**Hand-over: link for two three-pole breakers**

I visited a panel builder who makes distribution boards for workshops and flats. Every board has two three-pole breakers side by side, fed from one supply. Their fitters cut, strip and bend three wire jumpers for each pair. They want a ready-made three-phase pin busbar instead: rigid, insulated, six pins, fixed length, never cut. They will take 200,000 a year.

**It must fit**
- Six terminals in a row, 17.6 mm apart, each at least 5 mm wide. Each takes a flat pin 4 x 1.5 mm, 11.5 to 13.5 mm deep. Poles 1-4, 2-5 and 3-6 are joined.
- No longer than the two breakers, 105.6 mm, because another device may stand alongside.
- At most 25 mm front to back, and 19 mm below the breakers, where the wiring duct starts.

**It must carry**
- 63 A continuously at 230/400 V, 50 Hz, in air at 40 °C. The conductors may reach 90 °C; at that temperature the three phases together may give off 3.5 W at most.
- A 25 kA supply fault, behind a fuse that lets through 9 kA peak.

**Safety**
- 4 kV impulse. Between phases, and from live metal to anything a hand can reach: 5.5 mm through air and 6.3 mm over surfaces.
- Plastics to flame class V0. No live metal within a finger's reach once fitted.
- Fitters push it home with up to 100 N. A finger hooked behind any edge, pulling with 20 N, must not open it.

**Our side**
- Factory cost: 1.20 euro at most. Copper is near 9 euro a kilo, aluminium near 3.
- We are a wiring-accessory maker with our own moulding and press shop. Our toolroom does not build moulds with moving side cores.
- Assembly is by hand, by people who are not electricians. A mixed-up phase must show itself before the product is closed.

---

**Three phases in one row of pins**

The terminals fix the pins: six of them, 4 x 1.5 mm, in one plane, 88 mm over the outer centres. Each phase needs a metal bridge between two pins 52.8 mm apart, and the three bridges overlap along the length. So some pins must pass another phase's bridge, and there I need 6.3 mm over surfaces. That crossing decides the layout.

I size the bridge first. Between clamps, the middle phase has about 53 mm of bridge and 18 mm of pin and arm at each end. If it were all as narrow as the pin, 6 mm², it would have 0.0175 x 89 / 6 = 0.26 mΩ. Three phases would then lose 3 x 63² x 0.26 mΩ = 3.1 W cold and 3.9 W at 90 °C, which is too much. A bridge 6.2 mm wide in the same 1.5 mm strip gives 9.3 mm². The phases then have 0.19 to 0.22 mΩ, and lose 2.4 W cold and 3.1 W hot. Bridges of 6.7 mm would save 0.1 W, but with the cover's lip, described below, they would make the product 25.1 mm deep, over the limit. Aluminium of the same size has 1.6 times the resistance and would lose 5.0 W. To get down to 3.5 W, its bridges would have to be about 16 mm wide, nearly 10 mm more than in copper, and the depth limit has no room for that. So the conductors are copper.

I see three ways to place these bridges:

- **Flat, side by side.** Three widths of 6.2 mm, four walls of 1 mm and the row of pins take 24.1 mm, and the cover's lip 5 mm more, without any creepage distance between the phases. The limit is 25 mm.
- **On edge, one behind another.** This fits: a 6.2 mm bridge, 6.3 mm of distance, a 1.5 mm crossing arm and two 1.2 mm walls make 16.4 mm. But each phase starts at its own depth, so pins out of line with their bridge need two bends, and each phase its own offset.
- **Flat, one above another.** Each pin has one bend, and all three conductors share one outline. Only the pin length and a key notch differ.

I take the third. With nothing between the tiers, the plain end walls that carry them would have to give 6.3 mm over their surface from one to the next: 3 x 1.5 + 2 x 6.3 + 2 x 1.2 = 19.5 mm, over the 19 mm limit. So solid plastic shelves go between them, and the tiers close up to 2.9 mm.

**Getting a pin past another phase**

A lower phase's pin has to rise past the open mouth of the channel above. I put all the pins at the very front and the bridges at the very back. The front edge of each bridge is cut back into a bay, 25.4 mm long at its floor, with 45° flanks that run out to the arms. The nearest copper is a flank: from the corner of a passing pin it is 10.3 / √2 = 7.3 mm. End play takes that to about 6.9 mm, and I estimate 6.6 mm at the worst tolerances. The bay is what makes the housing 19.5 mm deep.

At the ends, the outer pin's edge is 46 mm from the middle and the end face 52.8 mm, which leaves 6.8 mm. The way round the end of the front cover is tighter: 5.3 mm along its back and 1.3 mm through its thickness make 6.6 mm, and 0.4 mm of play brings that below 6.3. A small screen on the cover beside each end pin, reaching up to the breakers, makes the path about 7 mm.

**The insulator**

An extruded profile cut to length is the obvious rival. It would need six pin slots cut afterwards and two end caps fitted. At one fixed length and 200,000 a year, a moulded housing with its ends closed is simpler.

With no side cores, everything in the housing must open to the front or the back. The three channels open to the front, 2 mm high and 16.5 mm deep. With 0.5° of draft, the shelves grow from 0.9 mm just inside the mouth to 1.2 mm at the back. The steel blades that form the channels are slender, up to ten times as deep as they are thick. I therefore feed the mould from the middle of the back, so that the melt runs down both sides of each blade. The sprue stands on a pad 0.5 mm high, which keeps the cutter off the back wall.

The copper may run at 90 °C, so ordinary ABS, which softens near 100 °C, is too close. I choose a high-heat PC-ABS V0 with a Vicat point of at least 135 °C, for housing and cover alike.

Behind the pins a rail rises to the breakers' undersides, and in front the cover does the same. Between them lies a groove 3.6 mm high and 7.1 mm wide, too small for a finger. The underside steps down into a hollow chin directly below the pins, so the fitter's push is in line with them.

A lip no deeper than the cover is thick would leave only about 1 mm of joint with the breakers between a pin and the front, over 5 mm too little, and a hand there could get a shock. So the lip runs forward under the breakers, 5.1 mm beyond the cover's face, and out to the end faces. That gives 6.4 mm of joint in front of the pins, even when they stand fully forward in their play.

**Holding copper without screws**

Four small ribs in each channel hold the strip. The gap between them is 1.7 mm near the mouth, and the draft narrows it to 1.42 mm at the back edge of the 1.5 mm strip. The conductor slides in easily and is nipped by 0.04 mm a side at the end. Lengthwise it keeps about 0.25 mm a side, so the chamfered pins can find their terminals.

A rib at the back of each channel fits a notch in the right conductor only. A wrong one stops 1.4 mm short, its pins stand where the cover belongs, and the cover will not seat.

**Closing the front**

In a fault the bridges repel one another. Two thin wires 2.9 mm apart at 9 kA would give 2 x 10⁻⁷ x 9000² / 0.0029 = 5.6 N/mm. Bars wider than their spacing feel less; I estimate 3.8 N/mm over 28 mm, about 107 N. The shelves are tied at the back and the ends, and need tying at the front too.

A snap-on cover would leave their front edges loose, and its catches would need side cores or holes in the front. So I weld the cover on by ultrasound. Ridges 0.6 mm wide and 0.4 mm high on the deck, shelves, floor and end posts melt into it. The price is that the product can't be repaired, only replaced.

**Copper and money**

The conductors are stamped and bent in a progressive die, tumbled and left bare. Each bridge is 45.8 mm long at its back, and the gap between two pins is 48.8 mm. In the strip, one blank's bridge therefore lies between the next blank's pins, with 1.5 mm on each side. That shortens the feed by 8 mm a blank: 3 x 8 x 56.8 x 1.5 mm³ of copper, about 18 g a set. The set still uses about 63 g of strip for 23.6 g of parts; the scrap goes back to the mill. Nothing is bought in but strip and granulate.

**Assembly**

The housing lies with its channels up. The top conductor goes in first, then the middle one, whose left pin passes in front of it, then the bottom one, whose left pin passes in front of both. A slotted gauge centres the six pins, and the cover is laid on and welded. Stops at the gauge's ends keep the lip flush with the housing's end faces. Then come marking, a continuity test of 1-4, 2-5 and 3-6, and a flash test between phases.

**Check against the brief**

- Terminals: met. Pins are 4 x 1.5 mm at 17.6 mm pitch, 11.8 mm free. On breakers with 17.8 mm poles the outer pins would be 0.5 mm off, all the room a 5 mm terminal has.
- Length: met at nominal, 105.6 mm, with nothing spare. The moulding tolerance must lie wholly below it.
- Depth 24.6 mm and height below the breakers 16.6 mm: met. The depth, 19.5 mm of housing and 5.1 mm of lip, leaves 0.4 mm for tolerance.
- Heat: the loss is met, 3.1 W at 90 °C by calculation. The copper's temperature at 63 A also depends on the breakers and is to be tested.
- Air and surface distances: between phases and at the end faces the 5.5 mm of air is met. The 6.3 mm over surfaces is met there with end play, at 6.9 mm and 6.8 - 0.25 = about 6.5 mm, but not yet shown at the worst tolerances. I estimate 6.6 and 6.4 mm, the latter with only 0.1 mm to spare. These tolerances, including a housing moulded short, and the lip's must be added up before release. Over the cover's lip the joint is 6.4 mm long, which meets the 6.3 mm only where the breaker is flat that far. Before release the breakers' undersides must be checked for a flat that wide which leaves the openings for the supply's wires free, since these share three of the terminals. Without it, a hand at that joint could get a shock, or the lip would stand in the wires' way.
- 4 kV impulse: to be tested, between phases and over the cover's lip. 4 kV calls for about 3 mm of air, and the joint at the lip gives 6.4 mm if the breakers have the flat named above.
- Fault: to be tested. I estimate 36 MPa in the housing at 9 kA peak; it would not bear an unlimited 25 kA fault.
- Flame class: not shown yet. A grade is V0 only down to its listed thickness, and the cover's tongues and screens are 0.75 mm thick, the shelves' front edges 0.6 mm. The grade chosen must be listed V0 that thin.
- Finger safety: met, but only with all six pins fully home.
- 100 N push: to be tested.
- 20 N pull: to be tested. Behind a top corner I estimate 35 MPa in the cover and 15 MPa in the weld, leaving out the lip, which stiffens that edge but lets a finger pull 1.5 mm further out. Before fitting, a finger can also pull the lip's front edge down: spread over 10 mm, that gives 6 x 20 x 5.1 / (10 x 1.3²) = 36 MPa.
- Mixed-up phases: met by the key ribs.
- 1.20 euro: not costed. The strip takes 63 g x 9 euro/kg = 0.57 euro before the scrap is credited; granulate, moulding, pressing, assembly and tests have still to be added. Nested blanks, bare copper, moulds without side cores and only five pieces serve it.

design.py (build123d, millimetres) builds the pieces and their assembly, and ends with product, the parts list, where each made piece names the folder of its shop programs. Its other words: joins: how the copies of a body hold; order: each copy with the way it comes from, and how far; stands: false if it is held, hung or bolted down; mounted: what a wall, door or bench holds; part_of: the larger machine; yearly: how many are made in a year; spec: the ratings, loads, sizes and flows of such a product; tools: tool points with their payload.

FILE: design.py
"""Three-phase pin busbar for two three-pole modular breakers: six pins, 9.3 mm2, 63 A."""
from math import radians, tan

from build123d import *


PITCH, PINS, PHASES = 17.6, 6, 3  # modular devices: 17.5 to 18 a pole
LENGTH = PINS * PITCH
SPAN = PHASES * PITCH  # between the two pins of a phase
DRAFT, SHUT_OFF = 0.5, 3  # degrees, on walls and where the mould's halves meet
SLOPE = tan(radians(DRAFT))
WALL, RIB, EDGE_R = 1.2, 1.0, 0.3
PLAY, PIN_PLAY, BAR_PLAY = 0.2, 0.1, 0.3  # at the tongues, before the pins, beside and behind a conductor
LEAD_IN, LEAD_L, LEAD_ANGLE = 0.15, 0.7, 30

# Housing
DEPTH, HEIGHT = 19, 13.3
CHIN_Y, KNEE_Y, KNEE_Z = 5.2, 8.6, 3.1
BEAD_R = 0.5  # the bead runs the whole length of the back
GATE_PAD_D = 4.5  # the sprue stands here and is cut off level with the bead
DECK_Z = 13  # floor of the groove between cover and rail
RAIL_L, RAIL_Y, RAIL_DEPTH, TOP = 103.4, 8.4, 6, 16.6
WINDOW_W = 7.6
PAD_D, PAD_Z, PAD_PROUD, DIMPLE_D = 1.4, 14, 0.2, 0.7

# Channels
MID_Z, TIER, SLOT_H = 8.15, 2.9, 2  # three tiers, sizes at the mouth
SLOT_END = DEPTH - WALL
BARS = [(-PITCH, MID_Z + TIER), (0, MID_Z), (PITCH, MID_Z - TIER)]  # x, z of spines L1 to L3
KEYS = [-19.5, 18, 19.5]  # a rib in each channel and a notch in its spine: no other conductor seats there
KEY_W, KEY_DEPTH = 2, 2  # the notch
POST_W = 1.2  # posts end the channels; their flat fronts take the ejectors and stop the weld
CRUSH_R, CRUSH_H, CRUSH_SPAN = 0.4, 0.15, 43  # ribs that guide a conductor and, by their draft, nip it
RIDGE_W, RIDGE_H = TIER - SLOT_H - 2 * LEAD_IN, 0.4  # energy directors of the ultrasonic weld

# Conductors
PIN_W, STRIP_T, PIN_FREE = 4, 1.5, 11.8  # comb pins for modular breaker terminals, 11.5 to 13.5 free
TIP_Z = TOP + PIN_FREE
CHAMFER, CORNER_R, DIE_ROLL = 0.8, 0.75, 0.35
BAR_W, BEND_R, NEST_R = 6.2, 1.8, 2  # a spine of 9.3 mm2
NEST_GAP = STRIP_T  # in the strip, each spine lies between the pins of the next blank
BAR_L = SPAN - PIN_W - 2 * NEST_GAP
BAY_L = 25.4  # floor of the bay that keeps a spine 7 clear of the other phases' pins

# Cover
COVER_L, COVER_T, COVER_R, FOOT_R = 102.6, 1.3, 1.0, 0.5
LIP_H, LIP_T, SEAM = 0.65, 6.4, 0.3  # the lip's joint with the breakers keeps hands 6.3 from the pins
SEAT_L = COVER_L + 2 * SEAM
TONGUE_T, TONGUE_L = 0.75, 3  # they locate the cover for welding
SCREEN_L = 1.8  # a screen beside each end pin lengthens clearance and creepage to the open end

# Places that follow from the sizes above
PIN_Y = COVER_T + PIN_PLAY
STOP_Y = PIN_Y + STRIP_T  # the pins' backs lie against deck and shelves here
BEND_Y = STOP_Y + BEND_R
REACH = SLOT_END - BAR_PLAY - PIN_Y  # from a pin's front face to the back of its spine
OUTER_R = STRIP_T + BEND_R  # of the bend
ARM_Y = OUTER_R + CORNER_R  # front edge of the arm between spine and pin
BAY_DEPTH = REACH - BAR_W - ARM_Y
WELL_W = PIN_W + 2 * BAR_PLAY
CHANNEL_L = SPAN + WELL_W
SLOT_L = CHANNEL_L + 2 * PITCH
END_CELL_X, END_CELL_H = SLOT_L / 2 + POST_W, 2 * TIER + SLOT_H
TONGUES = [(side * (END_CELL_X + PLAY + TONGUE_T / 2), MID_Z) for side in (-1, 1)]

# Corners of a conductor's flat part, right half
INNER_X, OUTER_X = (SPAN - PIN_W) / 2, (SPAN + PIN_W) / 2
BAR_FRONT = [(BAY_L / 2, REACH - BAR_W), (BAY_L / 2 + BAY_DEPTH, ARM_Y), (INNER_X, ARM_Y)]
ELBOW, NEST, HEEL = (OUTER_X, ARM_Y + PIN_W), (BAR_L / 2, ARM_Y + PIN_W), (BAR_L / 2, REACH)

ON_BASE = (Align.CENTER, Align.MIN)
OUTWARD = (Align.MIN, Align.CENTER)


def front_plane(y):
    """Sketch plane across the busbar at depth y, with x and z as its axes; it faces the front."""
    return Plane.XZ.offset(-y)


def extrude_drafted(depth, mode=Mode.ADD):
    """Extrude the last sketch toward the back (negative: the front), narrowing by the mould's draft."""
    prisms = extrude(amount=depth, dir=(0, 1, 0), mode=Mode.PRIVATE)
    way = Axis((0, 0, 0), (0, depth, 0))
    root = Plane(prisms.faces().sort_by(way)[0].center(), z_dir=way.direction)
    add([prism.draft(prism.faces().sort_by(way)[1:-1], root, DRAFT) for prism in prisms.solids()], mode=mode)


def symmetric(half):
    """Whole outline from its right half."""
    return half + [(-x, y) for x, y in reversed(half)]


def opening(width, y):
    """Plan of a recess that has this width at depth y and flares toward the front."""
    return symmetric([(width / 2 + y * tan(radians(SHUT_OFF)), 0), (width / 2, y)])


def make_housing():
    mouth = front_plane(COVER_T)
    back_top = HEIGHT - DEPTH * SLOPE
    sill = DECK_Z + RAIL_Y * SLOPE
    pocket_h = TOP - RIB - sill
    with BuildPart() as housing:
        # Body with its chin and the bead along the rear edge
        with BuildSketch(Plane.YZ) as side:
            Polygon((0, 0), (CHIN_Y, CHIN_Y * SLOPE), (KNEE_Y, KNEE_Z),
                    (DEPTH, KNEE_Z + (DEPTH - KNEE_Y) * SLOPE), (DEPTH, back_top - 3 * BEAD_R),
                    (DEPTH + BEAD_R, back_top - 2 * BEAD_R), (DEPTH + BEAD_R, back_top - BEAD_R * SLOPE),
                    (0, HEIGHT), align=None)
            fillet(side.vertices().group_by(Axis.X)[-1], BEAD_R)
        extrude(amount=LENGTH / 2, both=True)
        draft(housing.faces().filter_by(Axis.X), Plane.ZX, DRAFT)
        ends = housing.faces().sort_by(Axis.X)
        fillet(ends[0].edges() + ends[-1].edges(), EDGE_R)

        # Gate pad in the middle of the back
        with BuildSketch(front_plane(DEPTH)), Locations((0, MID_Z)):
            Circle(GATE_PAD_D / 2)
        extrude_drafted(BEAD_R)

        # Seat of the cover, and the deck behind the pins
        with BuildSketch():
            Polygon(*opening(SEAT_L, COVER_T), align=None)
        extrude(amount=TOP, mode=Mode.SUBTRACT)
        with BuildPart(mode=Mode.SUBTRACT):
            with BuildSketch():
                Polygon(*opening(RAIL_L, RAIL_Y), align=None)
            extrude(amount=TOP)
            split(bisect_by=Plane((0, 0, DECK_Z), z_dir=(0, -SLOPE, 1)))

        # Rail: pockets, a rib and two windows behind each pin, an ejector pad at each end
        with BuildSketch(front_plane(RAIL_Y)), Locations((0, DECK_Z)):
            Rectangle(RAIL_L, TOP - DECK_Z, align=ON_BASE)
        extrude_drafted(RAIL_DEPTH)
        for width, count, depth in (RAIL_L - 2 * RIB, 1, RAIL_DEPTH - RIB), (WINDOW_W, PINS, RAIL_DEPTH):
            with BuildSketch(front_plane(RAIL_Y)), Locations((0, sill + pocket_h / 2)):
                with GridLocations(PITCH, 0, count, 1):
                    Rectangle(width, pocket_h)
                with GridLocations(PITCH, 0, PINS, 1):
                    Rectangle(RIB, pocket_h, mode=Mode.SUBTRACT)
            extrude_drafted(depth, Mode.SUBTRACT)
        pads = symmetric([(RAIL_L / 2 - RIB, PAD_Z)])
        with BuildSketch(front_plane(RAIL_Y + RAIL_DEPTH - RIB)), Locations(pads):
            Circle(PAD_D / 2)
        extrude_drafted(RIB - RAIL_DEPTH - PAD_PROUD)
        with BuildSketch(front_plane(RAIL_Y - PAD_PROUD)), Locations(pads):
            Circle(DIMPLE_D / 2)
        extrude_drafted(PAD_PROUD, Mode.SUBTRACT)

        # Channels with crush ribs in roof and floor, and cells that core out the rest
        with BuildSketch(mouth):
            with Locations((END_CELL_X, MID_Z)):
                Rectangle(SEAT_L / 2 - END_CELL_X, END_CELL_H, align=OUTWARD)
            mirror(about=Plane.YZ)
            with Locations((0, MID_Z)), GridLocations(0, TIER, 1, PHASES):
                Rectangle(SLOT_L, SLOT_H)
            with Locations(BARS), GridLocations(CHANNEL_L + POST_W, 0, 2, 1):
                Rectangle(POST_W, SLOT_H, mode=Mode.SUBTRACT)
            with Locations(BARS), GridLocations(CRUSH_SPAN, SLOT_H + 2 * (CRUSH_R - CRUSH_H), 2, 2):
                Circle(CRUSH_R, mode=Mode.SUBTRACT)
        extrude_drafted(SLOT_END - COVER_T, Mode.SUBTRACT)

        # A lead-in round each channel's mouth, and the key rib at its back
        with BuildSketch(mouth), Locations(BARS):
            Rectangle(CHANNEL_L + 2 * LEAD_IN, SLOT_H + 2 * LEAD_IN)
        extrude(amount=-LEAD_L, taper=LEAD_ANGLE, mode=Mode.SUBTRACT)
        with BuildSketch(front_plane(SLOT_END)), Locations([(x + key, z) for (x, z), key in zip(BARS, KEYS)]):
            Rectangle(RIB, SLOT_H)
        extrude_drafted(BAR_PLAY - KEY_DEPTH)

        # Weld ridges on deck and floor, whose ends show in the seams, and on shelves and end posts
        ridge = [(-RIDGE_W / 2, 0), (0, -RIDGE_H), (RIDGE_W / 2, 0)]
        for length, apart in (LENGTH - WALL, PHASES * TIER), (SLOT_L + POST_W, TIER):
            with BuildSketch(Plane.YZ), Locations((COVER_T, MID_Z)), GridLocations(0, apart, 1, 2):
                Polygon(*ridge, rotation=-90, align=None)
            extrude(amount=length / 2, both=True)
        with BuildSketch(Plane.XY.offset(MID_Z)), Locations((0, COVER_T)), GridLocations(SLOT_L + POST_W, 0, 2, 1):
            Polygon(*ridge, align=None)
        extrude(amount=PHASES * TIER / 2, both=True)

        # Notches in the deck for the cover's screens
        with BuildSketch(mouth) as notches, Locations(TONGUES):
            Rectangle(TONGUE_T + 2 * PLAY, HEIGHT, align=ON_BASE)
        extrude_drafted(SCREEN_L + PLAY, Mode.SUBTRACT)
        extrude(notches.sketch, LEAD_L, taper=-LEAD_ANGLE, mode=Mode.SUBTRACT)

        # Wells in which the pins rise; the back of each is the pin's stop, rounded to the bend
        with BuildPart(mode=Mode.PRIVATE) as well:
            with BuildSketch(mouth):
                Rectangle(WELL_W, HEIGHT, align=ON_BASE)
            extrude_drafted(BEND_Y - COVER_T)
            extrude(well.faces().sort_by(Axis.Y)[0], LEAD_L, taper=-LEAD_ANGLE)
            with BuildSketch(Plane.YZ), Locations((STOP_Y, STRIP_T / 2)):
                RectangleRounded(DEPTH, TOP, BEND_R, align=Align.MIN)
            extrude(amount=PIN_W, both=True, mode=Mode.SUBTRACT)
        with Locations([(x, 0, z) for x, z in BARS]), GridLocations(SPAN, 0, 2, 1):
            add(well.part, mode=Mode.SUBTRACT)

        # Hollow of the chin, open to the seam at each end
        with BuildPart(mode=Mode.SUBTRACT):
            with BuildSketch(mouth), Locations((0, WALL)):
                Rectangle(SEAT_L, KNEE_Z - WALL, align=ON_BASE)
            extrude_drafted(KNEE_Y)
            split(bisect_by=Plane((0, KNEE_Y, KNEE_Z), z_dir=(0, -KNEE_Z, KNEE_Y - CHIN_Y)).offset(WALL))
    return housing.part


def make_cover():
    back = front_plane(COVER_T)
    with BuildPart() as cover:
        # Plate, and the lip that runs forward under the breakers
        with BuildSketch(back) as plate:
            Rectangle(COVER_L, TOP - LIP_H, align=ON_BASE)
            fillet(plate.vertices().group_by(Axis.Y)[-1], COVER_R)
            fillet(plate.vertices().group_by(Axis.Y)[0], FOOT_R)
        extrude_drafted(-COVER_T)
        fillet(cover.faces().sort_by(Axis.Y)[0].edges(), EDGE_R)
        with BuildSketch(back), Locations((0, TOP - LIP_H)):
            Rectangle(LENGTH, 2 * LIP_H)
        extrude_drafted(-LIP_T)
        lip_edges = cover.faces().sort_by(Axis.Y)[0].edges().sort_by(Axis.X)
        fillet([lip_edges[0], lip_edges[-1]], COVER_R)

        # Screens
        with BuildSketch(back), Locations(TONGUES):
            Rectangle(TONGUE_T, TOP - MID_Z, align=ON_BASE)
        extrude_drafted(SCREEN_L)

        # Tongues into the end cells and the chin
        with BuildSketch(back):
            with Locations(TONGUES):
                Rectangle(TONGUE_T, END_CELL_H - PLAY)
            with Locations((0, WALL + PLAY)):
                Rectangle(COVER_L - RIB, TONGUE_T, align=ON_BASE)
        extrude_drafted(TONGUE_L)
        chamfer(cover.edges().group_by(Axis.Y)[-1], LEAD_IN)
    return cover.part


def underside(phase):
    """Height of a spine's lower face; phases count from 0."""
    return BARS[phase][1] - STRIP_T / 2


def conductor(phase):
    """Flat spine with two arms, bent up into pins. Origin: level with its underside and the pins' front."""
    rise = TIP_Z - underside(phase)
    with BuildPart() as bar:
        # Spine with its bay and key notch, and the arms
        with BuildSketch() as plan:
            Polygon(*symmetric(BAR_FRONT + [(INNER_X, OUTER_R), (OUTER_X, OUTER_R), ELBOW, NEST, HEEL]), align=None)
            for corners, radius in (BAR_FRONT + [ELBOW, HEEL], CORNER_R), ([NEST], NEST_R):
                fillet([plan.vertices().sort_by_distance(corner)[0] for corner in symmetric(corners)], radius)
            with Locations((KEYS[phase], REACH)):
                SlotOverall(2 * KEY_DEPTH, KEY_W, rotation=90, mode=Mode.SUBTRACT)
        extrude(amount=STRIP_T)
        revolve(bar.faces().group_by(Axis.Y)[0], Axis((0, OUTER_R, OUTER_R), (-1, 0, 0)), 90)

        # Pins, their front edges rounded by the die
        with BuildSketch(front_plane(STRIP_T)) as pins:
            with Locations((0, OUTER_R)), GridLocations(SPAN, 0, 2, 1):
                Rectangle(PIN_W, rise - OUTER_R, align=ON_BASE)
            chamfer(pins.vertices().group_by(Axis.Y)[-1], CHAMFER)
        extrude(amount=STRIP_T)
        fillet(bar.edges().group_by(Axis.Y)[0].sort_by(Axis.Z)[2:], DIE_ROLL)
    return bar.part


def make_conductor_l1():
    return conductor(0)


def make_conductor_l2():
    return conductor(1)


def make_conductor_l3():
    return conductor(2)


if __name__ == "__main__":
    housing, cover = make_housing(), make_cover()
    conductor_l1, conductor_l2, conductor_l3 = make_conductor_l1(), make_conductor_l2(), make_conductor_l3()
    assembly = Compound(children=[
        Location((0, 0, 0)) * housing,  # Housing-1
        Location((BARS[0][0], PIN_Y, underside(0))) * conductor_l1,  # Conductor L1-1
        Location((BARS[1][0], PIN_Y, underside(1))) * conductor_l2,  # Conductor L2-1
        Location((BARS[2][0], PIN_Y, underside(2))) * conductor_l3,  # Conductor L3-1
        Location((0, 0, 0)) * cover,  # Cover-1
    ])

PLASTIC, GREY = "PC-ABS V0", "#c0c2bf plastic"  # the high-heat moulding grade, Vicat 135 C or more
COPPER = "copper ETP"  # the strip is half-hard, with rounded edges
CONDUCTORS = ["Conductor L1-1", "Conductor L2-1", "Conductor L3-1"]

product = {
    "name": "Three-phase pin busbar, 6 pins",
    "yearly": 200000,
    "pieces": {
        "Housing": {"folder": "housing", "material": PLASTIC, "finish": GREY},
        "Conductor L1": {"folder": "conductor_l1", "material": COPPER, "finish": "copper"},
        "Conductor L2": {"folder": "conductor_l2", "material": COPPER, "finish": "copper"},
        "Conductor L3": {"folder": "conductor_l3", "material": COPPER, "finish": "copper"},
        "Cover": {"folder": "cover", "material": PLASTIC, "finish": GREY},
    },
    "joins": [["Cover-1", "Housing-1", "weld"]],  # ultrasonic; the ridges are drawn as moulded, before they melt
    "order": [{"put": ["Housing-1"]},
              *[{"put": [copy], "from": [0, -1, 0], "travel": DEPTH} for copy in CONDUCTORS + ["Cover-1"]]],
    "stands": False,
    "mounted": CONDUCTORS,  # clamped in the breakers' terminals
    "part_of": "distribution board",
    "spec": {
        "size": [LENGTH, DEPTH + BEAD_R + LIP_T - COVER_T, TIP_Z],
        "grams": 41,
        "mates": [[copy, "comb"] for copy in CONDUCTORS],  # the three together are one comb
        "swap": {"pull": [0, 0, -1], "grip": "Housing-1", "live": False, "tools": True},
        "volts": 400, "amps": 63, "hz": 50, "bil_kv": 4, "cooling": "AN",
        "watts_lost": 3.1,  # from clamp to clamp, with the copper at 90 C
        "ka": 25,  # prospective, behind a fuse or breaker that lets through 9 kA peak at most
        "ip": 20,  # only once fitted, with all six pins right in their terminals
        "loads": [{"on": "Cover-1", "newtons": 20, "way": [0, -1, 0],  # a fingertip behind a top corner
                   "at": [LENGTH / 2 - COVER_R, COVER_T, TOP - LIP_H]},
                  {"on": "Housing-1", "newtons": 100, "way": [0, 0, 1], "at": [0, CHIN_Y, 0]}],  # pushed home
    },
}
